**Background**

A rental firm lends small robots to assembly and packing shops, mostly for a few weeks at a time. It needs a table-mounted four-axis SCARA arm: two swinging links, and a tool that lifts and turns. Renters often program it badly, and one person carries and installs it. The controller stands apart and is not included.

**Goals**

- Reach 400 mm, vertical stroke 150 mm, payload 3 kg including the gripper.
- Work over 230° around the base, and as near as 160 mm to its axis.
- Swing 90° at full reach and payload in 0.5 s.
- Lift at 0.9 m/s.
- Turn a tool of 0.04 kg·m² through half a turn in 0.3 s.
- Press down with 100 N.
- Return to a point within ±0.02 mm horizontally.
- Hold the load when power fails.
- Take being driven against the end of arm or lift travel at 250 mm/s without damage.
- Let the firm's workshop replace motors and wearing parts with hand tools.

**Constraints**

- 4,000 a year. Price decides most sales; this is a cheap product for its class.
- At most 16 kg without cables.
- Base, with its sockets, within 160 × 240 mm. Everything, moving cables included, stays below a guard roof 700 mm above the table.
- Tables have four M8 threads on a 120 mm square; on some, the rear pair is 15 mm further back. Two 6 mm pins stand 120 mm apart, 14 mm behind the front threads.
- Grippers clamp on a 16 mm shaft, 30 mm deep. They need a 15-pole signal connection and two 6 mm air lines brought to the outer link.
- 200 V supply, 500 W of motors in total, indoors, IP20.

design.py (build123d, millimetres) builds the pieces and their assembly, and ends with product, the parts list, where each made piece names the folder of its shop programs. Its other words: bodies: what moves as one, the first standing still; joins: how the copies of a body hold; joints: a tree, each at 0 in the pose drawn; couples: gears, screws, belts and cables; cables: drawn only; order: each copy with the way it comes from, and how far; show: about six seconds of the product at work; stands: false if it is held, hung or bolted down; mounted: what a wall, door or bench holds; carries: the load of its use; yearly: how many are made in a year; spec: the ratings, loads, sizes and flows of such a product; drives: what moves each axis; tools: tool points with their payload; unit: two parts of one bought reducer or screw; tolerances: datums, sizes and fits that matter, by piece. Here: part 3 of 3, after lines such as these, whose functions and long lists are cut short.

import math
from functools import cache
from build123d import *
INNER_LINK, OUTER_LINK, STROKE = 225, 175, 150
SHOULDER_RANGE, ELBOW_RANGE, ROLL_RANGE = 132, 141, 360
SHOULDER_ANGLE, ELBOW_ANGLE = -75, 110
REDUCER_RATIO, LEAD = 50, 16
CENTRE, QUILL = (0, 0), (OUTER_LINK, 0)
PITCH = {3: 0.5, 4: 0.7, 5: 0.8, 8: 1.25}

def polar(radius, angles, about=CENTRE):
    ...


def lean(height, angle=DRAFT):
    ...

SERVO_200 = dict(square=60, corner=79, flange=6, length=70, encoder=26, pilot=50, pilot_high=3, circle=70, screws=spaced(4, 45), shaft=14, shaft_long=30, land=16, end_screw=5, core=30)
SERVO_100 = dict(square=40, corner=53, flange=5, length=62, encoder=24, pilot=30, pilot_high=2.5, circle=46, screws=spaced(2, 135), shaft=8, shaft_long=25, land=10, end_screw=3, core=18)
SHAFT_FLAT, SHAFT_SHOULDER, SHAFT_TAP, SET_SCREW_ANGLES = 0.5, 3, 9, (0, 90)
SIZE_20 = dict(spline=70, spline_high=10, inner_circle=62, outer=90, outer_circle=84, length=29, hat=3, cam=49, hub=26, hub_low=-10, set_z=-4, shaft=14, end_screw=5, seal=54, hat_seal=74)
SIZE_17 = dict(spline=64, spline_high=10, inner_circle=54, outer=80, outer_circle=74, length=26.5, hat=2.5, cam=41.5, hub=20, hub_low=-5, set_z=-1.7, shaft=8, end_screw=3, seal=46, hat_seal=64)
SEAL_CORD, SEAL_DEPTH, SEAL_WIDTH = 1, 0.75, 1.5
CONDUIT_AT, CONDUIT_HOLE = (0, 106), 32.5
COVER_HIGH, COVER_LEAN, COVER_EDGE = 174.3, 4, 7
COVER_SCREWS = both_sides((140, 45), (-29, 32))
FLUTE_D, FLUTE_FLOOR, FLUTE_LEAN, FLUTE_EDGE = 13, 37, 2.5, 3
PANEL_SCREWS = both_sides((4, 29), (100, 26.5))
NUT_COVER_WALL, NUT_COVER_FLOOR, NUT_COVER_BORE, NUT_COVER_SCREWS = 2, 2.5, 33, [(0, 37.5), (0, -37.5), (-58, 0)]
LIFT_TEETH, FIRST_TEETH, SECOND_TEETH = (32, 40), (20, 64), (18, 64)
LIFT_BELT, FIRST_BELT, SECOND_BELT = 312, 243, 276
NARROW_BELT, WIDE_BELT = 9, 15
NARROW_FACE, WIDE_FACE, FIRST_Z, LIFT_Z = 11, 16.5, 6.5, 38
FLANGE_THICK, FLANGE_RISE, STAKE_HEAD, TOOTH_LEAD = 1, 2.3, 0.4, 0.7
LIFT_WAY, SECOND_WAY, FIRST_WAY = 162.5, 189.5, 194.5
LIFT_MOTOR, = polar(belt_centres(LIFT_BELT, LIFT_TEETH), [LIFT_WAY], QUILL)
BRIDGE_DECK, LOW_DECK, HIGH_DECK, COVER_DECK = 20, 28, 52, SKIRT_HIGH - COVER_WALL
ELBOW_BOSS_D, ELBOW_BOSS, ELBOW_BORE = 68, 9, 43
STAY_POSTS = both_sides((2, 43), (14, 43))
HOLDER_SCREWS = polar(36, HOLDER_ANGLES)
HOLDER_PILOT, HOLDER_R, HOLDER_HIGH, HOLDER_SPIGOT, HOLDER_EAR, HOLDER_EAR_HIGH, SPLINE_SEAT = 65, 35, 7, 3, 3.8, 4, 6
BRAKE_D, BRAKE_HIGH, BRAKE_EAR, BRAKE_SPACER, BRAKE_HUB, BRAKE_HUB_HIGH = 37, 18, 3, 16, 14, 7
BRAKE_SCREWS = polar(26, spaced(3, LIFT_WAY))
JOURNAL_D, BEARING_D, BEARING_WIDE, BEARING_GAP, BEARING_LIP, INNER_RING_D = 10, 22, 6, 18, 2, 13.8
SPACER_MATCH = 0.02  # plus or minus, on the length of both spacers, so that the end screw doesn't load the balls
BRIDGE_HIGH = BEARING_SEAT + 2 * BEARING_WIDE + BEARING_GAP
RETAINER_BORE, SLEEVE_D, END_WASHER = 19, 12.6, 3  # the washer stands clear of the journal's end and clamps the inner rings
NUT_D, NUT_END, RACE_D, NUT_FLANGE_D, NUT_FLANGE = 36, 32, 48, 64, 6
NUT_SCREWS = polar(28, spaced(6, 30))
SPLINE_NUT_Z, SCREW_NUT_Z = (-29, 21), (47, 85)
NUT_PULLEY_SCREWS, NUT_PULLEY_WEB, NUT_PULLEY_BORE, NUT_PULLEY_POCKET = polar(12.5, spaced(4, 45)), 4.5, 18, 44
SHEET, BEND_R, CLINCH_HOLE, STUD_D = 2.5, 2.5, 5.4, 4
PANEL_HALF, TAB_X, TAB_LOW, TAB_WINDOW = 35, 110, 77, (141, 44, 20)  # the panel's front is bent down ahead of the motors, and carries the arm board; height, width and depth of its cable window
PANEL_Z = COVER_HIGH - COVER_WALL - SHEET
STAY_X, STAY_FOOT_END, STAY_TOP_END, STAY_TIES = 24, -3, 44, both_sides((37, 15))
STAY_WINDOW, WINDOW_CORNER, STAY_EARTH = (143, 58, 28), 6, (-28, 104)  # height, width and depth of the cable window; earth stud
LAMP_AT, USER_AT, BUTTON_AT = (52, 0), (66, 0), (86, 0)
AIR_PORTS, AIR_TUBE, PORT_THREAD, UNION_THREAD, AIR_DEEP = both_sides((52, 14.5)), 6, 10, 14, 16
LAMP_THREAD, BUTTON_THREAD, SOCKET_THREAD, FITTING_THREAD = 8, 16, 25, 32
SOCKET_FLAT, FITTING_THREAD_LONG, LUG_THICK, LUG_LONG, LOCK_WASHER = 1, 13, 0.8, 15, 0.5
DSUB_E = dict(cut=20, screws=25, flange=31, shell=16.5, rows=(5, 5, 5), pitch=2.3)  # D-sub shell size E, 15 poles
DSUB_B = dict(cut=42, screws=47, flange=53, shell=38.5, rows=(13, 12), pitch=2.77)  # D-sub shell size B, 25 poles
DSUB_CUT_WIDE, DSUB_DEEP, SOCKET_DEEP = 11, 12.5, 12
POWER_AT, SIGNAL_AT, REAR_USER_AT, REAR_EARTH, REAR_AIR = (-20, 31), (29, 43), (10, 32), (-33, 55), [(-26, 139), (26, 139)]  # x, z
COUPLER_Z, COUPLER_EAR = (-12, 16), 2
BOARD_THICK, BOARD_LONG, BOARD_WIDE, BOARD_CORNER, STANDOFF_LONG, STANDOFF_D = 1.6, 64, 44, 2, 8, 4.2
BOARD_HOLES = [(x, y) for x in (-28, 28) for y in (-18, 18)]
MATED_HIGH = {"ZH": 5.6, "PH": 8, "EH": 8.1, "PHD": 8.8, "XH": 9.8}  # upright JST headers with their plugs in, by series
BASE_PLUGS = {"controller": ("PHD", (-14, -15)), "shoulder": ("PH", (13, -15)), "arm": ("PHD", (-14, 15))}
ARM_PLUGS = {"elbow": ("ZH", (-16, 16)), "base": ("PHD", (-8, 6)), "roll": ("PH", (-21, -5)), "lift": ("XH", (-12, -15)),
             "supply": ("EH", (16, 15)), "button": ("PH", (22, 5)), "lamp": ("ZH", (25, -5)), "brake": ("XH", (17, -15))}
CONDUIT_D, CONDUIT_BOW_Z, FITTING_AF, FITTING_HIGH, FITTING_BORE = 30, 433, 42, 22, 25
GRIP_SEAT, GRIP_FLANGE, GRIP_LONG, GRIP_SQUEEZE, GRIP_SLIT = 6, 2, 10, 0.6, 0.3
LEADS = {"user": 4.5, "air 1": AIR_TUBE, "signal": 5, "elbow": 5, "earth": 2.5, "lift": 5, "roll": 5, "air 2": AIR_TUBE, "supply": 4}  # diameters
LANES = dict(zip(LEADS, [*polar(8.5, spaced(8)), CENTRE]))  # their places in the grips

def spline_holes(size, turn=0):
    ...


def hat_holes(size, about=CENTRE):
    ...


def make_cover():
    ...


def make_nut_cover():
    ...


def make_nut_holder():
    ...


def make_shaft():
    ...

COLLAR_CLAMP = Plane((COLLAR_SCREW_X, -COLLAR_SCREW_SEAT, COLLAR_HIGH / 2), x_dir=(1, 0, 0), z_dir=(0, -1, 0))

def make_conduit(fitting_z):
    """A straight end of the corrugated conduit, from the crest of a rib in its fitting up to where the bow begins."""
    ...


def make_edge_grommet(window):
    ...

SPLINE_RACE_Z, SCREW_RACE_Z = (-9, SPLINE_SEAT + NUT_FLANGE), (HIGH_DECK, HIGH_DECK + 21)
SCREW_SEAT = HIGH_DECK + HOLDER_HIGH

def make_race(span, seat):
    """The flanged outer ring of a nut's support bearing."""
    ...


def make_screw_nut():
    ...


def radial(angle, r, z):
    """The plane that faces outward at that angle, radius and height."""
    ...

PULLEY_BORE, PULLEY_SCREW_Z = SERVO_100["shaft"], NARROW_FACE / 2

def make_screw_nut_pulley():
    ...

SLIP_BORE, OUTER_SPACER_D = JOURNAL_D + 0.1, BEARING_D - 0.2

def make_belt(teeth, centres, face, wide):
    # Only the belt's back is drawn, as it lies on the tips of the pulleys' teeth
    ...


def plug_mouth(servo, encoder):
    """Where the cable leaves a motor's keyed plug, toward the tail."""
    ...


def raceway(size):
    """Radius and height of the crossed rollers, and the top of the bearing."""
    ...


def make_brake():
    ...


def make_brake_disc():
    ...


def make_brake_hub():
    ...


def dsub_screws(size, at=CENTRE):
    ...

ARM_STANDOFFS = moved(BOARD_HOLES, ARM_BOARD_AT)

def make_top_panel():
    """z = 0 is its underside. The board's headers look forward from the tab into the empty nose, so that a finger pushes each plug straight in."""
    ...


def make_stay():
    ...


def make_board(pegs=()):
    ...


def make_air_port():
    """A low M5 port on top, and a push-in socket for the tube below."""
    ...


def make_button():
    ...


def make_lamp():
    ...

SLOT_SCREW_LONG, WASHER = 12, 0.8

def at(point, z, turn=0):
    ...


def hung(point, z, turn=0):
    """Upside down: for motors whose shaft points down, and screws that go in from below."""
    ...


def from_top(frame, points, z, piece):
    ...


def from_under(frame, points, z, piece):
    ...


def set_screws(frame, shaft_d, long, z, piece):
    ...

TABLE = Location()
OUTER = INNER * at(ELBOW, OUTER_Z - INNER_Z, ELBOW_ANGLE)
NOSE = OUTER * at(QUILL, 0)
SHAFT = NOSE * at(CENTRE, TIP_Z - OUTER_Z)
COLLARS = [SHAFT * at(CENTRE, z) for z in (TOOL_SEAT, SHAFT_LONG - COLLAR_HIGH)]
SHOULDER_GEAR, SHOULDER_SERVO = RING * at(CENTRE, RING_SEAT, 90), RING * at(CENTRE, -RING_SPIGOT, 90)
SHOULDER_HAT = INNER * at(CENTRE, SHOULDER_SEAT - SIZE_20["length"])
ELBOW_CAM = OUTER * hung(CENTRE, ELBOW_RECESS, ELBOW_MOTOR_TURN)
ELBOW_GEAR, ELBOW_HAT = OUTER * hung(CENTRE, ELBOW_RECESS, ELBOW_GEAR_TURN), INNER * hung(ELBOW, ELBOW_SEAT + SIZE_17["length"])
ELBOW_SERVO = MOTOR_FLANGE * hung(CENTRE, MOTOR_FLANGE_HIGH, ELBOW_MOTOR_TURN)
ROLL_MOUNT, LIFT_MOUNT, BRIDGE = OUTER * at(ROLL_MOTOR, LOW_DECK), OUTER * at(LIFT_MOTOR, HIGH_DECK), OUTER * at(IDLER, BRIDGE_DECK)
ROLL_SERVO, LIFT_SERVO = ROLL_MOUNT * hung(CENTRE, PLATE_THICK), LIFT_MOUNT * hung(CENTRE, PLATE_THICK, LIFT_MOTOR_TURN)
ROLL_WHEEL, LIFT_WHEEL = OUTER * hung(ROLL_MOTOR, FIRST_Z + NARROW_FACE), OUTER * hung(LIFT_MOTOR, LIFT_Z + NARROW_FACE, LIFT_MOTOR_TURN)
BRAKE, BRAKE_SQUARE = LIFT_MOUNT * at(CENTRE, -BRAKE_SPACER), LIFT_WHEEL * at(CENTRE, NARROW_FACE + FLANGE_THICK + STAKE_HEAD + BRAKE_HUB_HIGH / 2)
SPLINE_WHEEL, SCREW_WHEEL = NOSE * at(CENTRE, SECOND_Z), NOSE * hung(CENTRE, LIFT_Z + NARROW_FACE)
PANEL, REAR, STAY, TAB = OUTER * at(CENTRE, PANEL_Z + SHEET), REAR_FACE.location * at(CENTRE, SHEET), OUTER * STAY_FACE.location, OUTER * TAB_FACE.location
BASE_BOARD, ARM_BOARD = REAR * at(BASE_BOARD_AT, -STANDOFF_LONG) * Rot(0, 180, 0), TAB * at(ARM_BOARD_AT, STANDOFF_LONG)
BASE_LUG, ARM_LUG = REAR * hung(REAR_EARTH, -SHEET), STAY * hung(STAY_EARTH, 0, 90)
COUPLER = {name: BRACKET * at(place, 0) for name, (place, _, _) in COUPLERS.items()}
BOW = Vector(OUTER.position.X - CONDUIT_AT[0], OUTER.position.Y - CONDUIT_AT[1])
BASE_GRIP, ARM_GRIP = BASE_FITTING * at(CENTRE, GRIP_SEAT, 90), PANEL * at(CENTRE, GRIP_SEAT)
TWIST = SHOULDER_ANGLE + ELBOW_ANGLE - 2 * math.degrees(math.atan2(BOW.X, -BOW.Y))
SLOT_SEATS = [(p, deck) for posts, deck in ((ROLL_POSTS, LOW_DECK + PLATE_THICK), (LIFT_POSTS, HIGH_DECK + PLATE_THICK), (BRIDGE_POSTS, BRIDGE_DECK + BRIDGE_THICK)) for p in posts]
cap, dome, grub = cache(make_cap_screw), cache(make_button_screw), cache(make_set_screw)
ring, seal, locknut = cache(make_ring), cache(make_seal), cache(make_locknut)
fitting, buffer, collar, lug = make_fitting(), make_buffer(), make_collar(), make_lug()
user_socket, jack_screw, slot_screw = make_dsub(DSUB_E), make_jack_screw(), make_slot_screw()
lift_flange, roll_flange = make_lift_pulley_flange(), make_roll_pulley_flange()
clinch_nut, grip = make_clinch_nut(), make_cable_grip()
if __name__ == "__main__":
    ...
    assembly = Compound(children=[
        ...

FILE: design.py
        *[LIFT_WHEEL * at(CENTRE, z) * lift_flange for z in (-FLANGE_THICK, NARROW_FACE)],  # Lift pulley flange
        *set_screws(LIFT_WHEEL, PULLEY_BORE, 8, PULLEY_SCREW_Z, grub(4, 8)),  # Lift set screw
        OUTER * at(CENTRE, LIFT_Z) * make_belt(LIFT_TEETH, (LIFT_MOTOR, QUILL), NARROW_FACE, NARROW_BELT),  # Lift belt-1
        BRAKE * make_brake(),  # Brake-1
        BRAKE * make_brake_disc(),  # Brake disc-1
        BRAKE_SQUARE * make_brake_hub(),  # Brake hub-1
        *set_screws(BRAKE_SQUARE, PULLEY_BORE, 3, 0, grub(3, 3)),  # Hub set screw
        *from_top(BRAKE, BRAKE_SCREWS, 0, ring(3.2, 6, BRAKE_SPACER)),  # Brake spacer
        *from_under(BRAKE, BRAKE_SCREWS, -BRAKE_EAR, cap(3, 22)),  # Brake screw
        *[OUTER * at(p, z) * slot_screw for p, z in SLOT_SEATS],  # Slot screw
        NOSE * at(CENTRE, HIGH_DECK) * make_nut_holder(),  # Nut holder-1
        *from_top(NOSE, HOLDER_SCREWS, HIGH_DECK + HOLDER_EAR_HIGH, cap(4, 12)),  # Holder screw
        NOSE * make_race(SCREW_RACE_Z, SCREW_SEAT),  # Screw nut bearing-1
        NOSE * make_screw_nut(),  # Screw nut-1
        *from_top(NOSE, NUT_SCREWS, SCREW_SEAT + NUT_FLANGE, cap(4, 14)),  # Screw bearing screw
        SCREW_WHEEL * make_screw_nut_pulley(),  # Screw nut pulley-1
        *from_top(SCREW_WHEEL, NUT_PULLEY_SCREWS, NARROW_FACE, cap(4, 16)),  # Screw pulley screw
        SHAFT * make_shaft(),  # Shaft-1
        *[place * collar for place in COLLARS],  # Stop collar
        *[place * COLLAR_CLAMP.location * cap(3, 10) for place in COLLARS],  # Collar screw
        OUTER * make_stay(),  # Panel stay-1
        *from_top(OUTER, STAY_POSTS, LOW_DECK + SHEET, cap(4, 10)),  # Stay screw
        *from_under(OUTER, STAY_TIES, PANEL_Z - SHEET, clinch_nut),  # Clinch nut
        STAY * at((0, STAY_WINDOW[0]), 0) * make_edge_grommet(STAY_WINDOW),  # Edge grommet-1
        OUTER * at(CENTRE, PANEL_Z) * make_top_panel(),  # Top panel-1
        TAB * at((0, TAB_WINDOW[0]), 0) * make_edge_grommet(TAB_WINDOW),  # Tab grommet-1
        *from_top(TAB, ARM_STANDOFFS, 0, ring(3, STANDOFF_D, STANDOFF_LONG)),  # Standoff
        ARM_BOARD * make_board(),  # Arm board-1
        *from_top(ARM_BOARD, BOARD_HOLES, BOARD_THICK, cap(3, 6)),  # Board screw
        *from_under(PANEL, PANEL_SCREWS, -SHEET, clinch_nut),  # Clinch nut
        *from_top(PANEL, STAY_TIES, 0, dome(4, 8)),  # Panel screw
        PANEL * fitting,  # Conduit fitting-2
        PANEL * hung(CENTRE, -SHEET) * locknut(FITTING_THREAD, 36, 5),  # Conduit locknut-2
        ARM_GRIP * grip,  # Cable grip-2
        ARM_GRIP * at(CENTRE, GRIP_FLANGE) * make_conduit(PANEL.position.Z),  # Conduit end-1
        *from_top(PANEL, dsub_screws(DSUB_E, USER_AT), 0, jack_screw),  # Jack screw
        *from_top(PANEL, AIR_PORTS, 0, make_air_port()),  # Air port
        *from_under(PANEL, AIR_PORTS, -SHEET, locknut(PORT_THREAD, 12, 3)),  # Port nut
        PANEL * at(BUTTON_AT, 0) * make_button(),  # Release button-1
        PANEL * hung(BUTTON_AT, -SHEET) * locknut(BUTTON_THREAD, 19, 3),  # Button nut-1
        PANEL * at(LAMP_AT, 0) * make_lamp(),  # Lamp-1
        PANEL * hung(LAMP_AT, -SHEET) * locknut(LAMP_THREAD, 11, 3),  # Lamp nut-1
        OUTER * make_cover(),  # Cover-1
        *from_top(OUTER, COVER_SCREWS, FLUTE_FLOOR, cap(4, 12)),  # Cover screw
        *from_top(OUTER, PANEL_SCREWS, COVER_HIGH, dome(4, 8)),  # Cover top screw
        NOSE * make_nut_cover(),  # Nut cover-1
        *from_under(NOSE, NUT_COVER_SCREWS, -NUT_COVER_FLOOR, cap(3, 8)),  # Nut cover screw
    ])


# ---- The product

UP, DOWN = [0, 0, 1], [0, 0, -1]


def spot(frame, x=0, y=0, z=0):
    return list((frame * Pos(x, y, z)).position)


def way(frame, x=0, y=0, z=0):
    return list(Vector(spot(frame, x, y, z)) - frame.position)


def copies(name, last, first=1):
    return [f"{name}-{k}" for k in range(first, last + 1)]


def one(*names):
    return [f"{name}-1" for name in names]


def made(folder, material, finish, **more):
    return {"folder": folder, "material": material, "finish": finish, **more}


def bought(name, material, finish, grams, *threads):
    return {"bought": name, "material": material, "finish": finish, "grams": grams, **({"threads": sum(threads, [])} if threads else {})}


def thread(d, z0, z1, points=(CENTRE,), pitch=None, male=False):
    return [{"male": male, "d": d, "pitch": pitch or PITCH[d], "from": [x, y, z0], "to": [x, y, z1]} for x, y in points]


def set_threads(d, r0, r1, z):
    return [{"male": False, "d": d, "pitch": PITCH[d], "from": list(radial(a, r1, z).origin), "to": list(radial(a, r0, z).origin)} for a in SET_SCREW_ANGLES]


def servo_parts(joint, servo, watts, grams):
    name, tip = f"{joint.lower()} AC servo motor {watts} W 200 V, 3000 rpm rated and 6000 at most, with lip seal and absolute encoder", servo["shaft_long"]
    return {f"{joint} stator": bought(name, "aluminium", "black paint", grams[0]),
            f"{joint} rotor": bought(name, "steel", "steel", grams[1], thread(servo["end_screw"], tip, tip - SHAFT_TAP)),
            f"{joint} encoder": bought(name, "PBT-GF30", "dark red plastic", grams[2])}


def reducer_parts(joint, size, number, grams):
    name, top, low = f"strain wave reducer size {number}, 50:1, hat type with crossed roller bearing", raceway(size)[2], size["spline_high"]
    return {f"{joint} circular spline": bought(name, "steel", "blackened steel", grams[0]),
            f"{joint} bearing inner ring": bought(name, "steel", "steel", grams[1], thread(3, low, low + 10, spline_holes(size))),
            f"{joint} bearing outer ring": bought(name, "steel", "steel", grams[2], thread(3, top, top - 11, hat_holes(size))),
            f"{joint} flexspline": bought(name, "steel", "steel", grams[3]),
            f"{joint} wave generator": bought(name, "steel", "steel", grams[4], set_threads(4, size["shaft"] / 2, size["hub"] / 2, size["set_z"]))}


BALL_SPLINE, SPRING_BRAKE = "ball screw spline 16 x 16 lead x 330, hollow, with two rotary nuts", "spring-applied brake 24 V 6 W, 0.4 N m, with square hub"
PAINT, CAST, TURNED = "#e2e3e6 paint", "aluminium A380", "aluminium 6061-T6"
SHEET_STEEL, PLATE_STEEL, FREE_CUTTING = "steel DC01", "mild steel S235", "free-cutting steel 11SMnPb30"
STANDARD = {
    "ISO4762 M3x6": ["Board screw"], "ISO4762 M3x8": ["Retainer screw", "Nut cover screw", "Elbow end screw"], "ISO4762 M3x10": ["Collar screw"],
    "ISO4762 M3x16": ["Shoulder arm screw", "Elbow arm screw"], "ISO4762 M3x20": ["Elbow spline screw"], "ISO4762 M3x22": ["Brake screw"], "ISO4762 M3x30": ["Shoulder spline screw"],
    "ISO4762 M4x10": ["Elbow motor screw", "Motor screw", "End screw", "Stay screw"],
    "ISO4762 M4x12": ["Shoulder flange screw", "Shoulder motor screw", "Spline bearing screw", "Nut pulley screw", "Holder screw", "Cover screw"],
    "ISO4762 M4x14": ["Screw bearing screw"], "ISO4762 M4x16": ["Motor flange screw", "Screw pulley screw"], "ISO4762 M5x10": ["Shoulder end screw"],
    "ISO7380 M4x8": ["Panel screw", "Cover top screw", "Bracket screw"], "ISO7380 M4x10": ["Rear plate screw"],
    "ISO4026 M3x3": ["Hub set screw"], "ISO4026 M3x4": ["Roll set screw"], "ISO4026 M4x6": ["Wave generator set screw"], "ISO4026 M4x8": ["Lift set screw"],
    "ISO4032 M4": ["Earth nut"], "STUD M4x8": ["Earth stud"], "CLINCH M4": ["Clinch nut", "Bracket nut"],
    "STANDOFF M3x8": ["Standoff"], "BEARING 6900": ["Idler bearing outer ring", "Idler bearing inner ring"],
}
SEALS = {"Shoulder spline seal": SIZE_20["seal"], "Shoulder arm seal": SIZE_20["hat_seal"], "Shoulder motor seal": SERVO_200["pilot"],
         "Elbow spline seal": SIZE_17["seal"], "Elbow arm seal": SIZE_17["hat_seal"], "Elbow flange seal": ELBOW_BORE, "Elbow motor seal": SERVO_100["pilot"]}


def put(names, direction=None, travel=None):
    return {"put": names, **({"from": direction, "travel": travel} if direction else {})}


def group(name, *steps):
    return {"group": name, "steps": list(steps)}


def motor(joint):
    return one(f"{joint} stator", f"{joint} rotor", f"{joint} encoder")


def gear(joint):
    return one(f"{joint} circular spline", f"{joint} bearing inner ring", f"{joint} bearing outer ring", f"{joint} flexspline")


def radially(names, frame):
    return [put([name], way(frame, *polar(1, [a])[0]), 25) for name, a in zip(names, SET_SCREW_ANGLES)]


def looped(belt, toward, across):
    """A slack belt is slipped over a free pulley's flange by the wide part of its loop, and drawn into the track."""
    return {"put": one(belt), "path": [way(OUTER, *polar(across, [toward])[0]), [0, 0, -25]]}


def hinge(name, on, moves, frame, z=0, **more):
    return {"name": name, "type": "hinge", "on": on, "moves": moves, "at": spot(frame, z=z), "axis": UP, **more}


OUT, IN, AHEAD, BEHIND = [0, 1, 0], [0, -1, 0], way(OUTER, 1), way(OUTER, -1)


# ---- Harness. An outlet is a point and the way out of it; a route gives the straight out of the first outlet, the corners, and the straight into the second

BEND = 3  # bend radius in diameters
FRAMES, ARM_SERVOS = {"base": TABLE, "outer arm": OUTER}, {"elbow": ELBOW_SERVO, "lift": LIFT_SERVO, "roll": ROLL_SERVO}
POLES = {"earth": -9, "elbow": -4, "lift": 2, "roll": 8}  # along the power coupler
BASE_ROUTES = {
    "shoulder": (24, (37, 75, 46), (-28, 69, 24), 75), "base earth": (5, (11, 114, 49), 10), "earth tail": (3, 6), "elbow tail": (2, 16), "lift tail": (10, 13),
    "roll tail": (10, 9), "supply tail": (7, 10), "user tail": (9, 8), "controller": (8, (-25, 109, 64), 19), "shoulder encoder": (4, (34, 86, 96), (25, 45, 14), 41),
    "elbow": (13, (-22, 103, 99), (-20, 64, 114), 14), "lift": (17, (-22, 125, 91), (-26, 90, 107), 14), "roll": (14, (-36, 67, 99), 7), "earth": (5, (17, 53, 108), 4),
    "supply": (8, (-45, 110, 112), 7), "signal": (3, (-10, 76, 110), (29, 68, 103), 7), "user": (6, (-12, 52, 132), (-4, 77, 138), 16),
    "air 1": (58, (7, 80, 102), 7), "air 2": (49, (7, 84, 108), 42),
}

ARM_ROUTES = {
    "elbow": (19, 23), "lift": (17, (36, -1, 131), 15), "roll": (18, 33), "earth": (21, 7), "supply": (17, (131, -1, 141), 22), "signal": (23, (136, -15, 137), 30),
    "user": (12, (37, -10, 142), 12), "air 1": (14, 24), "air 2": (14, 25), "elbow encoder": (21, (116, 12, 148), 38), "lift encoder": (17, (123, 6, 132), 21),
    "roll encoder": (21, (118, -17, 138), 8), "brake": (12, (133, 9, 77), (75, 1, 58), (60, 12, 34), 5), "button": (12, (124, 16, 128), 5), "lamp": (8, (131, 22, 128), 5),
}


def outlet(frame, x=0, y=0, z=0, out=UP):
    return Vector(spot(frame, x, y, z)), Vector(way(frame, *out))


def laid(body, d, first, second, route):
    """The points of a lead along its route, with a bend at each corner."""
    leave, *corners, enter = route
    points = [first[0], first[0] + first[1] * leave, *[Vector(spot(FRAMES[body], *corner)) for corner in corners], second[0] + second[1] * enter, second[0]]
    ways = [(b - a).normalized() for a, b in zip(points, points[1:])]
    stations = [first]
    for corner, before, after in zip(points[1:], ways, ways[1:]):
        back = lean(BEND * d, before.get_angle(after) / 2)
        crown = corner + (after - before).normalized() * (math.hypot(BEND * d, back) - BEND * d)
        stations += [(corner - before * back, before), (crown, (before + after).normalized()), (corner + after * back, after)]
    return [[body, list(point), list(along)] for point, along in (*stations, (second[0], ways[-1]))]


def in_conduit(lane):
    """From the base's grip up the straight run, over the crown and down to the arm's grip, turning evenly through the bundle's twist."""
    up, middle, over = Vector(UP), Vector(*CONDUIT_AT, CONDUIT_BOW_Z) + BOW / 2, Axis((0, 0, 0), Vector(UP).cross(BOW))
    rise, drop = (CONDUIT_BOW_Z - grip.position.Z - GRIP_FLANGE for grip in (BASE_GRIP, ARM_GRIP))
    arc, stations = math.pi * BOW.length / 2, []
    rate = -TWIST / (rise + arc + drop)
    for body, bent, straight in (("base", 0, -rise), ("base", 0, -rise / 2), ("base", 0, 0), ("inner arm", 90, 0), ("outer arm", 180, 0), ("outer arm", 180, drop)):
        off = Vector(way(BASE_GRIP, *lane)).rotate(Axis.Z, rate * (rise + arc * bent / 180 + straight))
        along = up + up.cross(off) * math.radians(rate)
        stations.append([body, list(middle + (off - BOW / 2 + up * straight).rotate(over, bent)), list(along.normalized().rotate(over, bent))])
    return stations


def cable(d, colour, through):
    return {"d": d, "finish": f"{colour} plastic", "through": through}


def in_base(name, d, colour, first, second):
    return cable(d, colour, laid("base", d, first, second, BASE_ROUTES[name]))


def in_arm(name, d, colour, first, second):
    return cable(d, colour, laid("outer arm", d, first, second, ARM_ROUTES[name]))


def trunk(name, colour, first, second):
    """From its end on the rear plate through a service loop, both grips and the conduit to its end in the outer arm."""
    d, (x, y), below = LEADS[name], LANES[name], -GRIP_SEAT - FITTING_THREAD_LONG
    return cable(d, colour, laid("base", d, first, outlet(BASE_GRIP, x, -y, below, DOWN), BASE_ROUTES[name]) + in_conduit((x, -y))
                 + laid("outer arm", d, outlet(ARM_GRIP, x, y, below, DOWN), second, ARM_ROUTES[name]))


def header(board, socket):
    series, place = socket
    return outlet(board, *place, BOARD_THICK + MATED_HIGH[series])


def motor_plug(frame, encoder=False, servo=SERVO_100):
    return outlet(frame, *plug_mouth(servo, encoder), DOWN)


def behind(place, deep, x=0, y=0):
    return outlet(REAR * at(place, -deep), x, y, 0, DOWN)


def over_shelf(name, x=0):
    return outlet(COUPLER[name], x, 0, COUPLER_Z[1])


def under_shelf(name, x=0):
    return outlet(COUPLER[name], x, 0, COUPLER_Z[0], DOWN)


def under_panel(place, deep):
    return outlet(PANEL, *place, -deep, DOWN)


def barrel(lug):
    return outlet(lug, LUG_LONG, 0, 2.2, (1, 0, 0))


product = {
    "name": "Four-axis SCARA robot, 400 mm, 3 kg",
    "yearly": 4000,
    "pieces": {
        "Base": made("base", "aluminium A356", PAINT),
        "Shoulder flange": made("shoulder_flange", "steel C45", "nickel"),
        "Rear plate": made("rear_plate", SHEET_STEEL, "zinc steel"),
        "Plug bracket": made("plug_bracket", SHEET_STEEL, "zinc steel"),
        "Inner arm": made("inner_arm", CAST, PAINT),
        "Outer arm": made("outer_arm", CAST, "aluminium"),
        "Elbow motor flange": made("elbow_motor_flange", TURNED, "aluminium"),
        "Nut holder": made("nut_holder", TURNED, "aluminium"),
        "Pulley bridge": made("pulley_bridge", CAST, "aluminium"),
        "Roll motor plate": made("roll_motor_plate", PLATE_STEEL, "zinc steel"),
        "Lift motor plate": made("lift_motor_plate", PLATE_STEEL, "zinc steel"),
        "Roll motor pulley": made("roll_motor_pulley", TURNED, "aluminium", set=True),
        "Lift motor pulley": made("lift_motor_pulley", TURNED, "aluminium", set=True),
        "Roll pulley flange": made("roll_pulley_flange", SHEET_STEEL, "zinc steel"),
        "Lift pulley flange": made("lift_pulley_flange", SHEET_STEEL, "zinc steel"),
        "Spline nut pulley": made("spline_nut_pulley", TURNED, "aluminium", set=True),
        "Spline pulley flange": made("spline_pulley_flange", SHEET_STEEL, "zinc steel"),
        "Screw nut pulley": made("screw_nut_pulley", TURNED, "aluminium"),
        "Idler wheel": made("idler_wheel", TURNED, "aluminium"),
        "Pinion shaft": made("pinion_shaft", "steel C45", "blackened steel"),
        "Pinion": made("pinion", TURNED, "aluminium"),
        "Pinion flange": made("pinion_flange", SHEET_STEEL, "zinc steel"),
        "Inner spacer": made("inner_spacer", FREE_CUTTING, "blackened steel"),
        "Outer spacer": made("outer_spacer", FREE_CUTTING, "blackened steel"),
        "Bearing retainer": made("bearing_retainer", SHEET_STEEL, "zinc steel"),
        "Stop collar": made("stop_collar", "stainless steel 303", "stainless steel"),
        "Panel stay": made("panel_stay", SHEET_STEEL, "zinc steel"),
        "Top panel": made("top_panel", SHEET_STEEL, "zinc steel"),
        "Cover": made("cover", "ABS V0", "#eeeff2 plastic"),
        "Nut cover": made("nut_cover", "ABS", "#10249c plastic"),
        "Battery board": made("battery_board", "FR4", "green"),
        "Arm board": made("arm_board", "FR4", "green"),
        **servo_parts("Shoulder", SERVO_200, 200, (680, 230, 90)), **servo_parts("Elbow", SERVO_100, 100, (380, 110, 60)),
        **servo_parts("Lift", SERVO_100, 100, (380, 110, 60)), **servo_parts("Roll", SERVO_100, 100, (380, 110, 60)),
        **reducer_parts("Shoulder", SIZE_20, 20, (135, 185, 285, 75, 130)), **reducer_parts("Elbow", SIZE_17, 17, (125, 135, 200, 50, 90)),
        "Shaft": bought(BALL_SPLINE, "steel", "steel", 255),
        "Spline nut": bought(BALL_SPLINE, "steel", "steel", 200, thread(4, SPLINE_NUT_Z[1], SPLINE_NUT_Z[1] - 9, NUT_PULLEY_SCREWS)),
        "Screw nut": bought(BALL_SPLINE, "steel", "steel", 190, thread(4, SCREW_NUT_Z[0], SCREW_NUT_Z[0] + 9, NUT_PULLEY_SCREWS)),
        "Spline nut bearing": bought(BALL_SPLINE, "steel", "steel", 180),
        "Screw nut bearing": bought(BALL_SPLINE, "steel", "steel", 180),
        "Brake": bought(SPRING_BRAKE, "steel", "zinc steel", 140),
        "Brake disc": bought(SPRING_BRAKE, "phenolic laminate", "brown plastic", 4),
        "Brake hub": bought(SPRING_BRAKE, "steel", "steel", 8, set_threads(3, PULLEY_BORE / 2, BRAKE_HUB / 2, 0)),
        "Brake spacer": bought("spacer sleeve 3.2 x 6 x 16", "steel", "zinc steel", 2.5),
        "End washer": bought(f"hardened washer 4.3 x 12 x {END_WASHER}, 40 HRC", "steel", "blackened steel", 2.3),
        "Slot screw": bought("socket cap screw M4 x 12 with captive washer", "steel", "blackened steel", 2.2, thread(4, 0, WASHER - SLOT_SCREW_LONG, male=True)),
        "Lift belt": bought(f"timing belt {LIFT_BELT}-3GT-{NARROW_BELT}", "rubber CR", "black rubber", 7),
        "First roll belt": bought(f"timing belt {FIRST_BELT}-3GT-{NARROW_BELT}", "rubber CR", "black rubber", 5),
        "Second roll belt": bought(f"timing belt {SECOND_BELT}-3GT-{WIDE_BELT}", "rubber CR", "black rubber", 10),
        "Buffer": bought("urethane sleeve 20 x 12.6 x 8, 90 Shore A", "TPU", "grey plastic", 2),
        "Conduit": bought("corrugated conduit 30 mm, cut to length", "PA6", "black plastic", 22),
        "Conduit end": bought("the arm's end of the same corrugated conduit 30 mm", "PA6", "black plastic", 3),
        "Conduit fitting": bought("straight swivel conduit fitting M32 x 1.5", "PA6", "black plastic", 24, thread(FITTING_THREAD, 0, -FITTING_THREAD_LONG, pitch=1.5, male=True)),
        "Conduit locknut": bought("locknut M32 x 1.5", "brass", "nickel", 13, thread(FITTING_THREAD, 0, 5, pitch=1.5)),
        "Cable grip": bought("slit multi-hole cable grommet for M32, 9 holes", "rubber NBR", "black rubber", 5),
        "Edge grommet": bought("edge grommet for a 58 x 28 cut-out in 2.5 sheet", "rubber EPDM", "black rubber", 1),
        "Tab grommet": bought("edge grommet for a 44 x 20 cut-out in 2.5 sheet", "rubber EPDM", "black rubber", 1),
        "Power socket": bought("keyed round socket, 16 poles and leading earth, 250 V 10 A, jam nut M25", "zinc", "nickel", 60, thread(SOCKET_THREAD, 0, -SOCKET_DEEP, pitch=1.5, male=True)),
        "Signal socket": bought("screened D-sub socket, 25 poles, 30 V 3 A, with clinch nuts", "steel", "nickel", 14, thread(3, -SHEET, -SHEET - 4, dsub_screws(DSUB_B))),
        "Socket nut": bought("jam nut M25 x 1.5", "brass", "nickel", 10, thread(SOCKET_THREAD, 0, 4, pitch=1.5)),
        "User socket": bought("D-sub socket, 15 poles, 30 V 1 A, with clinch nuts", "steel", "nickel", 9, thread(3, -SHEET, -SHEET - 4, dsub_screws(DSUB_E))),
        "Jack screw": bought("D-sub jack screw M3 x 6", "brass", "nickel", 1, thread(3, 0, -6, male=True)),
        "Power coupler": bought("latching panel coupler with its plug, 14 poles of 4.2 pitch, 250 V 6 A", "PA6 V0", "white plastic", 9),
        "User coupler": bought("latching panel coupler with its plug, 16 poles of 2 pitch, 30 V 1 A", "PA6 V0", "black plastic", 4),
        "Supply coupler": bought("latching panel coupler with its plug, 4 poles of 2.5 pitch, 30 V 3 A", "PA6 V0", "red plastic", 2),
        "Air union": bought("push-in bulkhead union for 6 mm tube, M14 x 1, 10 bar", "brass", "nickel", 22, thread(UNION_THREAD, 0, -12, pitch=1, male=True)),
        "Union nut": bought("panel nut M14 x 1", "brass", "nickel", 3, thread(UNION_THREAD, 0, 4, pitch=1)),
        "Air port": bought("push-in bulkhead fitting for 6 mm tube with an M5 port, M10 x 1, 10 bar", "brass", "nickel", 9, thread(PORT_THREAD, 0, -9, pitch=1, male=True)),
        "Port nut": bought("panel nut M10 x 1", "brass", "nickel", 1, thread(PORT_THREAD, 0, 3, pitch=1)),
        "Release button": bought("push button switch 16 mm, momentary, 24 V 1 A", "PA6", "black plastic", 12, thread(BUTTON_THREAD, 0, -12, pitch=1, male=True)),
        "Button nut": bought("panel nut M16 x 1", "brass", "nickel", 3, thread(BUTTON_THREAD, 0, 3, pitch=1)),
        "Lamp": bought("LED indicator 8 mm, amber, 2 V 10 mA", "PC", "amber plastic", 2, thread(LAMP_THREAD, 0, -14, pitch=0.75, male=True)),
        "Lamp nut": bought("panel nut M8 x 0.75", "brass", "nickel", 1, thread(LAMP_THREAD, 0, 3, pitch=0.75)),
        "Earth lock washer": bought("toothed lock washer M4, DIN 6798 A", "spring steel", "zinc steel", 0.1),
        "Earth lug": bought("ring terminal M4, 1.5 mm2", "copper", "tin", 1),
        **{name: {"bought": f"ORING {size}x{SEAL_CORD}", "material": "rubber NBR"} for name, size in SEALS.items()},
        **{name: {"bought": standard} for standard, names in STANDARD.items() for name in names},
        **{name: {"bought": "ISO4762 M8x12", "finish": "zinc steel"} for name in ("Stop bolt", "Buffer screw")},
    },
    "bodies": {
        "base": one("Base"),
        "shoulder rotor": one("Shoulder rotor", "Shoulder wave generator", "Shoulder end screw") + copies("Wave generator set screw", 2),
        "inner arm": one("Inner arm", "Shoulder flexspline", "Shoulder bearing outer ring", "Shoulder arm seal", "Elbow flexspline", "Elbow bearing outer ring", "Elbow arm seal", "Buffer screw")
        + copies("Shoulder arm screw", 16) + copies("Elbow arm screw", 16) + copies("Stop bolt", 4, 3),
        "outer arm": one("Outer arm", "Elbow circular spline", "Elbow bearing inner ring", "Elbow spline seal", "Elbow flange seal", "Elbow motor seal", "Elbow motor flange", "Elbow stator", "Elbow encoder",
                         "Spline nut bearing", "Screw nut bearing", "Nut holder", "Roll motor plate", "Roll stator", "Roll encoder", "Lift motor plate", "Lift stator", "Lift encoder",
                         "First roll belt", "Second roll belt", "Lift belt", "Pulley bridge", "Outer spacer", "Bearing retainer", "Brake", "Panel stay", "Edge grommet", "Arm board", "Top panel",
                         "Tab grommet", "Conduit end", "Release button", "Button nut", "Lamp", "Lamp nut", "Cover", "Nut cover")
        + [f"{name}-2" for name in ("Buffer screw", "User socket", "Earth stud", "Earth lug", "Earth lock washer", "Earth nut", "Conduit fitting", "Conduit locknut", "Cable grip")]
        + [copy for name, count in (("Elbow spline screw", 12), ("Motor flange screw", 4), ("Elbow motor screw", 2), ("Spline bearing screw", 6), ("Screw bearing screw", 6), ("Motor screw", 4),
                                    ("Idler bearing outer ring", 2), ("Retainer screw", 2), ("Brake spacer", 3), ("Brake screw", 3), ("Slot screw", 11), ("Holder screw", 4), ("Air port", 2), ("Port nut", 2),
                                    ("Stay screw", 4), ("Clinch nut", 6), ("Panel screw", 2), ("Cover screw", 4), ("Cover top screw", 4), ("Nut cover screw", 3)) for copy in copies(name, count)]
        + copies("Standoff", 8, 5) + copies("Board screw", 8, 5) + copies("Jack screw", 6, 5) + ["Buffer-3"],
        "elbow rotor": one("Elbow rotor", "Elbow wave generator", "Elbow end screw") + copies("Wave generator set screw", 4, 3),
        "spline nut": one("Spline nut", "Spline nut pulley", "Spline pulley flange") + copies("Nut pulley screw", 4),
        "idler": one("Pinion shaft", "Idler wheel", "Pinion flange", "Pinion", "Inner spacer", "End washer", "End screw") + copies("Idler bearing inner ring", 2),
        "roll rotor": one("Roll rotor", "Roll motor pulley") + copies("Roll pulley flange", 2) + copies("Roll set screw", 2),
        "shaft": one("Shaft") + copies("Stop collar", 2) + copies("Collar screw", 2),
        "screw nut": one("Screw nut", "Screw nut pulley") + copies("Screw pulley screw", 4),
        "lift rotor": one("Lift rotor", "Lift motor pulley", "Brake hub", "Brake disc") + copies("Lift pulley flange", 2) + copies("Lift set screw", 2) + copies("Hub set screw", 2),
    },
    "joins": [*[[wheel, "Pinion shaft-1", "press"] for wheel in one("Idler wheel", "Pinion")],  # knurled seat in reamed bores
              ["Spline nut pulley-1", "Spline pulley flange-1", "stake"],
              *[[buffer, head, "press"] for buffer, head in zip(copies("Buffer", 3), [*copies("Stop bolt", 2), "Buffer screw-2"])],
              *[[nut, "Plug bracket-1", "press"] for nut in copies("Bracket nut", 2)],
              *[[coupler, "Plug bracket-1", "snap"] for coupler in one("Power coupler", "User coupler", "Supply coupler")],
              *[[end, fitting, "snap"] for end, fitting in zip(one("Conduit", "Conduit end"), copies("Conduit fitting", 2))],
              *[[f"{drive} motor pulley-1", flange, "stake"] for drive in ("Roll", "Lift") for flange in copies(f"{drive} pulley flange", 2)],
              *[[standoff, "Rear plate-1", "press"] for standoff in copies("Standoff", 4)],
              *[[standoff, "Top panel-1", "press"] for standoff in copies("Standoff", 8, 5)],
              ["Earth stud-1", "Rear plate-1", "press"],
              *[[name, "Panel stay-1", "press"] for name in ["Earth stud-2", *copies("Clinch nut", 2)]],
              *[[nut, "Top panel-1", "press"] for nut in copies("Clinch nut", 6, 3)],
              *[[grip, fitting, "press"] for grip, fitting in zip(copies("Cable grip", 2), copies("Conduit fitting", 2))],
              ["Edge grommet-1", "Panel stay-1", "snap"],
              ["Tab grommet-1", "Top panel-1", "snap"],
              *[[collar, "Shaft-1", "clamp"] for collar in copies("Stop collar", 2)]],
    "joints": [
        hinge("shoulder", "base", "inner arm", SHOULDER_HAT, raceway(SIZE_20)[1], range=[-SHOULDER_RANGE - SHOULDER_ANGLE, SHOULDER_RANGE - SHOULDER_ANGLE]),
        hinge("elbow", "inner arm", "outer arm", ELBOW_HAT, raceway(SIZE_17)[1], range=[-ELBOW_RANGE - ELBOW_ANGLE, ELBOW_RANGE - ELBOW_ANGLE]),
        hinge("roll", "outer arm", "spline nut", NOSE, range=[-ROLL_RANGE, ROLL_RANGE]),
        {"name": "lift", "type": "slide", "on": "spline nut", "moves": "shaft", "at": spot(NOSE), "axis": UP, "range": [-STROKE, 0]},
        hinge("shoulder rotor", "base", "shoulder rotor", SHOULDER_SERVO, -6),
        hinge("elbow rotor", "outer arm", "elbow rotor", ELBOW_SERVO, -6),
        hinge("idler", "outer arm", "idler", BRIDGE, BRIDGE_HIGH / 2),
        hinge("roll rotor", "outer arm", "roll rotor", ROLL_SERVO, -6),
        hinge("screw nut", "outer arm", "screw nut", NOSE, SCREW_SEAT),
        hinge("lift rotor", "outer arm", "lift rotor", LIFT_SERVO, -6),
    ],
    "couples": [
        {"follows": "shoulder rotor", "drive": "shoulder", "ratio": -REDUCER_RATIO, "between": one("Shoulder wave generator", "Shoulder flexspline"), "unit": True},
        {"follows": "elbow rotor", "drive": "elbow", "ratio": REDUCER_RATIO, "between": one("Elbow wave generator", "Elbow flexspline"), "unit": True},
        {"follows": "idler", "drive": "roll", "between": one("Pinion", "Spline nut pulley"), "belt": "Second roll belt-1"},
        {"follows": "roll rotor", "drive": "idler", "between": one("Roll motor pulley", "Idler wheel"), "belt": "First roll belt-1"},
        {"follows": "screw nut", "drive": "lift", "ratio": -360 / LEAD, "between": one("Screw nut", "Shaft"), "unit": True},
        {"follows": "lift rotor", "drive": "screw nut", "between": one("Lift motor pulley", "Screw nut pulley"), "belt": "Lift belt-1"},
    ],
    # Motor torque (0.64 and 0.32 N m rated, three times that at peak) x ratio x efficiency; the reducers cap the peaks of shoulder and elbow, and the driver's current limit that of the roll, for its second belt.
    "drives": [
        {"joint": "shoulder", "by": motor("Shoulder")[:2], "rated": 25, "peak": 56, "speed": 600},
        {"joint": "elbow", "by": motor("Elbow")[:2], "rated": 12, "peak": 34, "speed": 600},
        {"joint": "lift", "by": motor("Lift")[:2], "rated": 135, "peak": 400, "speed": 1100, "brake": True, "with": "roll"},
        {"joint": "roll", "by": motor("Roll")[:2], "rated": 3.3, "peak": 8, "speed": 2600},
    ],
    "tools": [{"on": "Shaft-1", "at": spot(SHAFT), "payload_kg": 3}],
    # Rails, all from the controller cabinet, which holds the four drivers, the contactors and the dual-channel stop circuit:
    #   200 V three-phase from each driver, by the power socket, which carries nothing else but earth: shoulder 1.6 A (4.8 peak); elbow, lift and roll 0.9 A (2.7 peak) each,
    #     by the power coupler and the conduit; four 0.3 mm2 cores a motor.
    #   24 V 0.5 A, by the signal socket, the supply coupler and the conduit to the arm board, on four cores: 0 V; the standing rail, for the release button alone; the brake output (0.25 A);
    #     and the motor-power output, for the lamp (10 mA). That comes through an auxiliary contact of each contactor, the two in parallel, so the lamp burns while either is closed.
    #   5 V 0.5 A, by the signal socket to the battery board: the shoulder encoder, and through the conduit and the arm board the other three, each with its data pair and its screen.
    #   3.6 V from the battery board's cell keeps the encoders' turn counters. The user line joins the two 15-pole sockets, and two air tubes the unions and the ports.
    #   Earth goes from the power socket to a stud in the base and one in the outer arm. A stop opens the contactors and the brake output's contact, so the brake closes and the lamp goes out.
    # Every lead in the conduit is fine-stranded PUR robot cable with a spiral screen where it has one, rated for 360 degrees a metre of torsion each way; the air tubes are soft polyurethane.
    #   Between the grips, 722 mm apart, the bundle turns 219 degrees each way with both joints at their limits (303 a metre), and 130 with both at 90 degrees (180 a metre).
    "cables": [
        cable(CONDUIT_D, "black", in_conduit(CENTRE)[2:5]),  # the conduit's bow, which flexes, is drawn without its ribs
        in_base("shoulder", 5, "orange", behind(POWER_AT, SOCKET_DEEP, 0, -7), motor_plug(SHOULDER_SERVO, False, SERVO_200)),
        in_base("base earth", LEADS["earth"], "green", behind(POWER_AT, SOCKET_DEEP, 0, 9), barrel(BASE_LUG)),
        in_base("earth tail", LEADS["earth"], "green", behind(POWER_AT, SOCKET_DEEP, 0, 6), under_shelf("power", POLES["earth"])),  # both leave the socket's earth pole
        *[in_base(f"{name} tail", LEADS[name], "orange", behind(POWER_AT, SOCKET_DEEP, 2 - POLES[name]), under_shelf("power", POLES[name])) for name in ARM_SERVOS],
        in_base("supply tail", LEADS["supply"], "red", behind(SIGNAL_AT, DSUB_DEEP, 0, -14), under_shelf("supply")),
        in_base("user tail", LEADS["user"], "black", behind(REAR_USER_AT, DSUB_DEEP), under_shelf("user")),
        in_base("controller", 4.5, "grey", behind(SIGNAL_AT, DSUB_DEEP, 0, 10), header(BASE_BOARD, BASE_PLUGS["controller"])),
        in_base("shoulder encoder", 3.5, "grey", header(BASE_BOARD, BASE_PLUGS["shoulder"]), motor_plug(SHOULDER_SERVO, True, SERVO_200)),
        *[trunk(name, "orange", over_shelf("power", POLES[name]), motor_plug(frame)) for name, frame in ARM_SERVOS.items()],
        trunk("earth", "green", over_shelf("power", POLES["earth"]), barrel(ARM_LUG)),
        trunk("supply", "red", over_shelf("supply"), header(ARM_BOARD, ARM_PLUGS["supply"])),
        trunk("signal", "grey", header(BASE_BOARD, BASE_PLUGS["arm"]), header(ARM_BOARD, ARM_PLUGS["base"])),
        trunk("user", "black", over_shelf("user"), under_panel(USER_AT, DSUB_DEEP)),
        *[trunk(f"air {k}", "blue", behind(union, AIR_DEEP), under_panel(port, AIR_DEEP)) for k, (union, port) in enumerate(zip(REAR_AIR[::-1], AIR_PORTS), 1)],  # polyurethane tube 6 x 4
        *[in_arm(f"{name} encoder", 3.5, "grey", header(ARM_BOARD, ARM_PLUGS[name]), motor_plug(frame, True)) for name, frame in ARM_SERVOS.items()],
        in_arm("brake", 2, "red", header(ARM_BOARD, ARM_PLUGS["brake"]), outlet(BRAKE * radial(225, BRAKE_D / 2, -BRAKE_HIGH / 2).location)),
        in_arm("button", 2, "white", header(ARM_BOARD, ARM_PLUGS["button"]), under_panel(BUTTON_AT, 20)),
        in_arm("lamp", 2, "yellow", header(ARM_BOARD, ARM_PLUGS["lamp"]), under_panel(LAMP_AT, 14)),
    ],
    # Set screws, screws in turning parts and the slots' screws get thread locker.
    "order": [
        put(one("Base")),
        put(copies("Stop bolt", 2), UP, 20),
        put(copies("Buffer", 2), UP, 12),
        group("shoulder motor", put(motor("Shoulder")), put(one("Shoulder wave generator"), UP, 30), put(one("Shoulder end screw"), UP, 15),
              *radially(copies("Wave generator set screw", 2), SHOULDER_GEAR)),
        group("shoulder drive", put(one("Shoulder flange")), put(one("Shoulder spline seal"), UP, 10), put(gear("Shoulder"), UP, 20), put(copies("Shoulder spline screw", 12), DOWN, 40),
              put(one("Shoulder motor seal"), DOWN, 10), put(["@shoulder motor"], DOWN, 40), put(copies("Shoulder motor screw", 4), DOWN, 110)),
        put(["@shoulder drive"], UP, 120),
        put(copies("Shoulder flange screw", 8), UP, 50),
        put(one("Shoulder arm seal"), UP, 10),
        group("inner arm", put(one("Inner arm")), put(one("Elbow arm seal"), UP, 25), put(gear("Elbow"), UP, 25), put(copies("Elbow arm screw", 16), DOWN, 40),
              put(copies("Stop bolt", 4, 3), UP, 20), put(one("Buffer screw"), DOWN, 20)),
        put(["@inner arm"], UP, 50),
        put(copies("Shoulder arm screw", 16), UP, 25),
        put(one("Elbow spline seal"), UP, 10),
        group("outer arm", put(one("Outer arm")), put(["Buffer screw-2"], DOWN, 20), put(["Buffer-3"], DOWN, 12)),
        put(["@outer arm"], UP, 20),
        put(copies("Elbow spline screw", 12), UP, 65),
        put(one("Elbow flange seal"), UP, 45),
        group("elbow motor", put(one("Elbow motor flange")), put(one("Elbow motor seal"), UP, 10), put(motor("Elbow"), UP, 35), put(copies("Elbow motor screw", 2), UP, 100),
              put(one("Elbow wave generator"), DOWN, 25), put(one("Elbow end screw"), DOWN, 15), *radially(copies("Wave generator set screw", 4, 3), ELBOW_CAM)),
        put(["@elbow motor"], UP, 60),
        put(copies("Motor flange screw", 4), UP, 110),
        # The shaft never leaves its spline nut, and rests on a stand until its collars are on. The pulleys lie between the nuts, so the screw nut waits on its transfer sleeve.
        put(one("Spline nut bearing", "Spline nut", "Shaft"), UP, 135),
        put(copies("Spline bearing screw", 6), UP, 55),
        group("spline pulley", put(one("Spline nut pulley")), put(one("Spline pulley flange"), DOWN, 10)),
        put(["@spline pulley"], UP, 250),
        put(copies("Nut pulley screw", 4), UP, 40),
        # The belts are endless and go in from the lowest up, each slack on its small pulley; the large pulley's chamfer leads it on.
        group("roll pulley", put(one("Roll motor pulley")), put(["Roll pulley flange-1"], UP, 15), put(["Roll pulley flange-2"], DOWN, 10)),
        group("roll motor", put(one("Roll motor plate")), put(motor("Roll"), UP, 30), put(copies("Motor screw", 2), UP, 100), put(["@roll pulley"], DOWN, 30), *radially(copies("Roll set screw", 2), ROLL_WHEEL),
              looped("First roll belt", FIRST_WAY, 45)),
        put(["@roll motor"], UP, 115),
        group("idler", put(one("Pinion shaft")), put(one("Pinion"), DOWN, 35), put(one("Second roll belt"), DOWN, 35), put(one("Pinion flange"), DOWN, 15), put(one("Idler wheel"), DOWN, 15),
              put(one("Pulley bridge"), UP, 55), put(one("Idler bearing outer ring", "Idler bearing inner ring"), UP, 35), put(one("Outer spacer", "Inner spacer"), UP, 30),
              put(["Idler bearing outer ring-2", "Idler bearing inner ring-2"], UP, 10), put(one("Bearing retainer"), UP, 10), put(copies("Retainer screw", 2), UP, 15),
              put(one("End washer"), UP, 10), put(one("End screw"), UP, 20)),
        {"put": ["@idler"], "path": [[0, 0, 40], way(OUTER, 8), [0, 0, 215]]},
        # A force gauge on a cord draws the bridge back with 250 N, and then the roll motor with 85 N, while their screws are tightened.
        put(copies("Slot screw", 11, 9), UP, 100),
        put(copies("Slot screw", 4), UP, 100),
        group("lift pulley", put(one("Lift motor pulley")), put(["Lift pulley flange-1"], UP, 10), put(["Lift pulley flange-2"], DOWN, 10)),
        group("lift motor", put(one("Lift motor plate")), put(motor("Lift"), UP, 30), put(copies("Motor screw", 4, 3), UP, 100), put(["@lift pulley"], DOWN, 30), *radially(copies("Lift set screw", 2), LIFT_WHEEL),
              looped("Lift belt", LIFT_WAY, 95), put(one("Brake hub"), DOWN, 15), *radially(copies("Hub set screw", 2), BRAKE_SQUARE),
              put(copies("Brake spacer", 3), DOWN, 30), put(one("Brake", "Brake disc"), DOWN, 15), put(copies("Brake screw", 3), DOWN, 45)),
        put(["@lift motor"], UP, 225),
        group("screw nut", put(one("Nut holder")), put(one("Screw nut bearing", "Screw nut"), UP, 20), put(copies("Screw bearing screw", 6), UP, 40),
              put(one("Screw nut pulley"), DOWN, 10), put(copies("Screw pulley screw", 4), DOWN, 25)),
        put(["@screw nut"], UP, 225),  # it runs off its sleeve and spins freely down the shaft, into the slack belt
        put(copies("Holder screw", 4), UP, 50),
        put(copies("Slot screw", 8, 5), UP, 100),  # with the lift motor drawn back by 85 N
        put(one("Nut cover"), DOWN, 80),
        put(copies("Nut cover screw", 3), DOWN, 40),
        put(["Stop collar-1"], DOWN, 45),
        put(["Stop collar-2"], UP, 15),
        put(copies("Collar screw", 2), way(OUTER, y=-1), 25),
        group("stay", put(one("Panel stay")), put(["Earth stud-2"], AHEAD, 12), put(copies("Clinch nut", 2), DOWN, 5), put(one("Edge grommet"), BEHIND, 10),
              put(["Earth lug-2"], BEHIND, 10), put(["Earth lock washer-2"], BEHIND, 10), put(["Earth nut-2"], BEHIND, 15)),
        put(["@stay"], UP, 120),
        put(copies("Stay screw", 4), UP, 160),
        # The harness comes ready-made, with its conduit, fittings and plugs. Its upper end is fixed and plugged in first, from the open front, while the lower end hangs free.
        group("top panel", put(one("Top panel")), put(copies("Clinch nut", 6, 3), DOWN, 10), put(copies("Standoff", 8, 5), BEHIND, 12), put(one("Tab grommet"), BEHIND, 10),
              put(one("Arm board"), AHEAD, 25), put(copies("Board screw", 8, 5), AHEAD, 20),
              put(["Conduit fitting-2"], UP, 20), put(["Conduit locknut-2"], DOWN, 20), put(["Cable grip-2"], UP, 30), put(one("Conduit end"), UP, 20),
              put(["User socket-2"], DOWN, 15), put(copies("Jack screw", 6, 5), UP, 15), put(copies("Air port", 2), UP, 20), put(copies("Port nut", 2), DOWN, 20),
              put(one("Release button"), UP, 25), put(one("Button nut"), DOWN, 25), put(one("Lamp"), UP, 20), put(one("Lamp nut"), DOWN, 20)),
        put(["@top panel"], UP, 100),
        put(copies("Panel screw", 2), UP, 15),
        put(one("Cover"), UP, 270),  # its window is threaded over the harness's free end
        put(copies("Cover screw", 4), UP, 160),
        put(copies("Cover top screw", 4), UP, 15),
        put(["Conduit fitting-1"], UP, 20),
        {"put": ["Conduit locknut-1"], "path": [[0, 0, -15], [0, 70, 0]]},
        put(["Cable grip-1"], UP, 30),  # with the arm set straight and the leads lying parallel, the earth's lane toward the shoulder
        put(one("Conduit"), UP, 20),  # it is held back on the leads until the grip is in, and then pushed into the claws
        group("plug bracket", put(one("Plug bracket")), put(copies("Bracket nut", 2), IN, 10), put(one("Power coupler", "User coupler", "Supply coupler"), UP, 20)),
        group("rear plate", put(one("Rear plate")), put(copies("Standoff", 4) + ["Earth stud-1"], OUT, 12), put(one("Power socket"), OUT, 20), put(one("Socket nut"), IN, 20),
              put(one("Signal socket", "User socket"), IN, 15), put(copies("Jack screw", 4), OUT, 15), put(copies("Air union", 2), OUT, 20), put(copies("Union nut", 2), IN, 20),
              put(["Earth lug-1"], IN, 10), put(["Earth lock washer-1"], IN, 10), put(["Earth nut-1"], IN, 15), put(one("Battery board"), IN, 15), put(copies("Board screw", 4), IN, 15),
              put(["@plug bracket"], IN, 25), put(copies("Bracket screw", 2), OUT, 15)),
        put(["@rear plate"], OUT, 70),  # it is plugged in while it stands off on the leads' service loops
        put(copies("Rear plate screw", 4), OUT, 20),
    ],
    "show": [
        {"move": {"shoulder": 15, "elbow": -65, "roll": 45}, "seconds": 0.8},
        {"move": {"lift": -130}, "seconds": 0.5},
        {"move": {"lift": 0}, "seconds": 0.5},
        {"move": {"shoulder": 135, "elbow": -175, "roll": -135}, "seconds": 1.3},
        {"move": {"lift": -130}, "seconds": 0.5},
        {"move": {"roll": 225}, "seconds": 0.7},
        {"move": {"lift": 0}, "seconds": 0.5},
        {"move": {"shoulder": 0, "elbow": 0, "roll": 0}, "seconds": 1.3},
    ],
    "tolerances": {name: {"datums": [[r, 0, 0]], "features": [{"at": [r, 0, BEARING_GAP], "place": SPACER_MATCH}]}
                   for name, r in (("Inner spacer", (SLIP_BORE + SLEEVE_D) / 4), ("Outer spacer", (RETAINER_BORE + OUTER_SPACER_D) / 4))},
    "carries": [{"on": ["Shaft-1"], "newtons": 30}],
    "stands": False,
    "mounted": ["Base-1"],
    "spec": {"grams": 14000,
             "volts": 200, "watts": 500, "ip": 20,
             "loads": [{"on": "Shaft-1", "newtons": 100, "way": UP, "at": spot(SHAFT)}]},
}
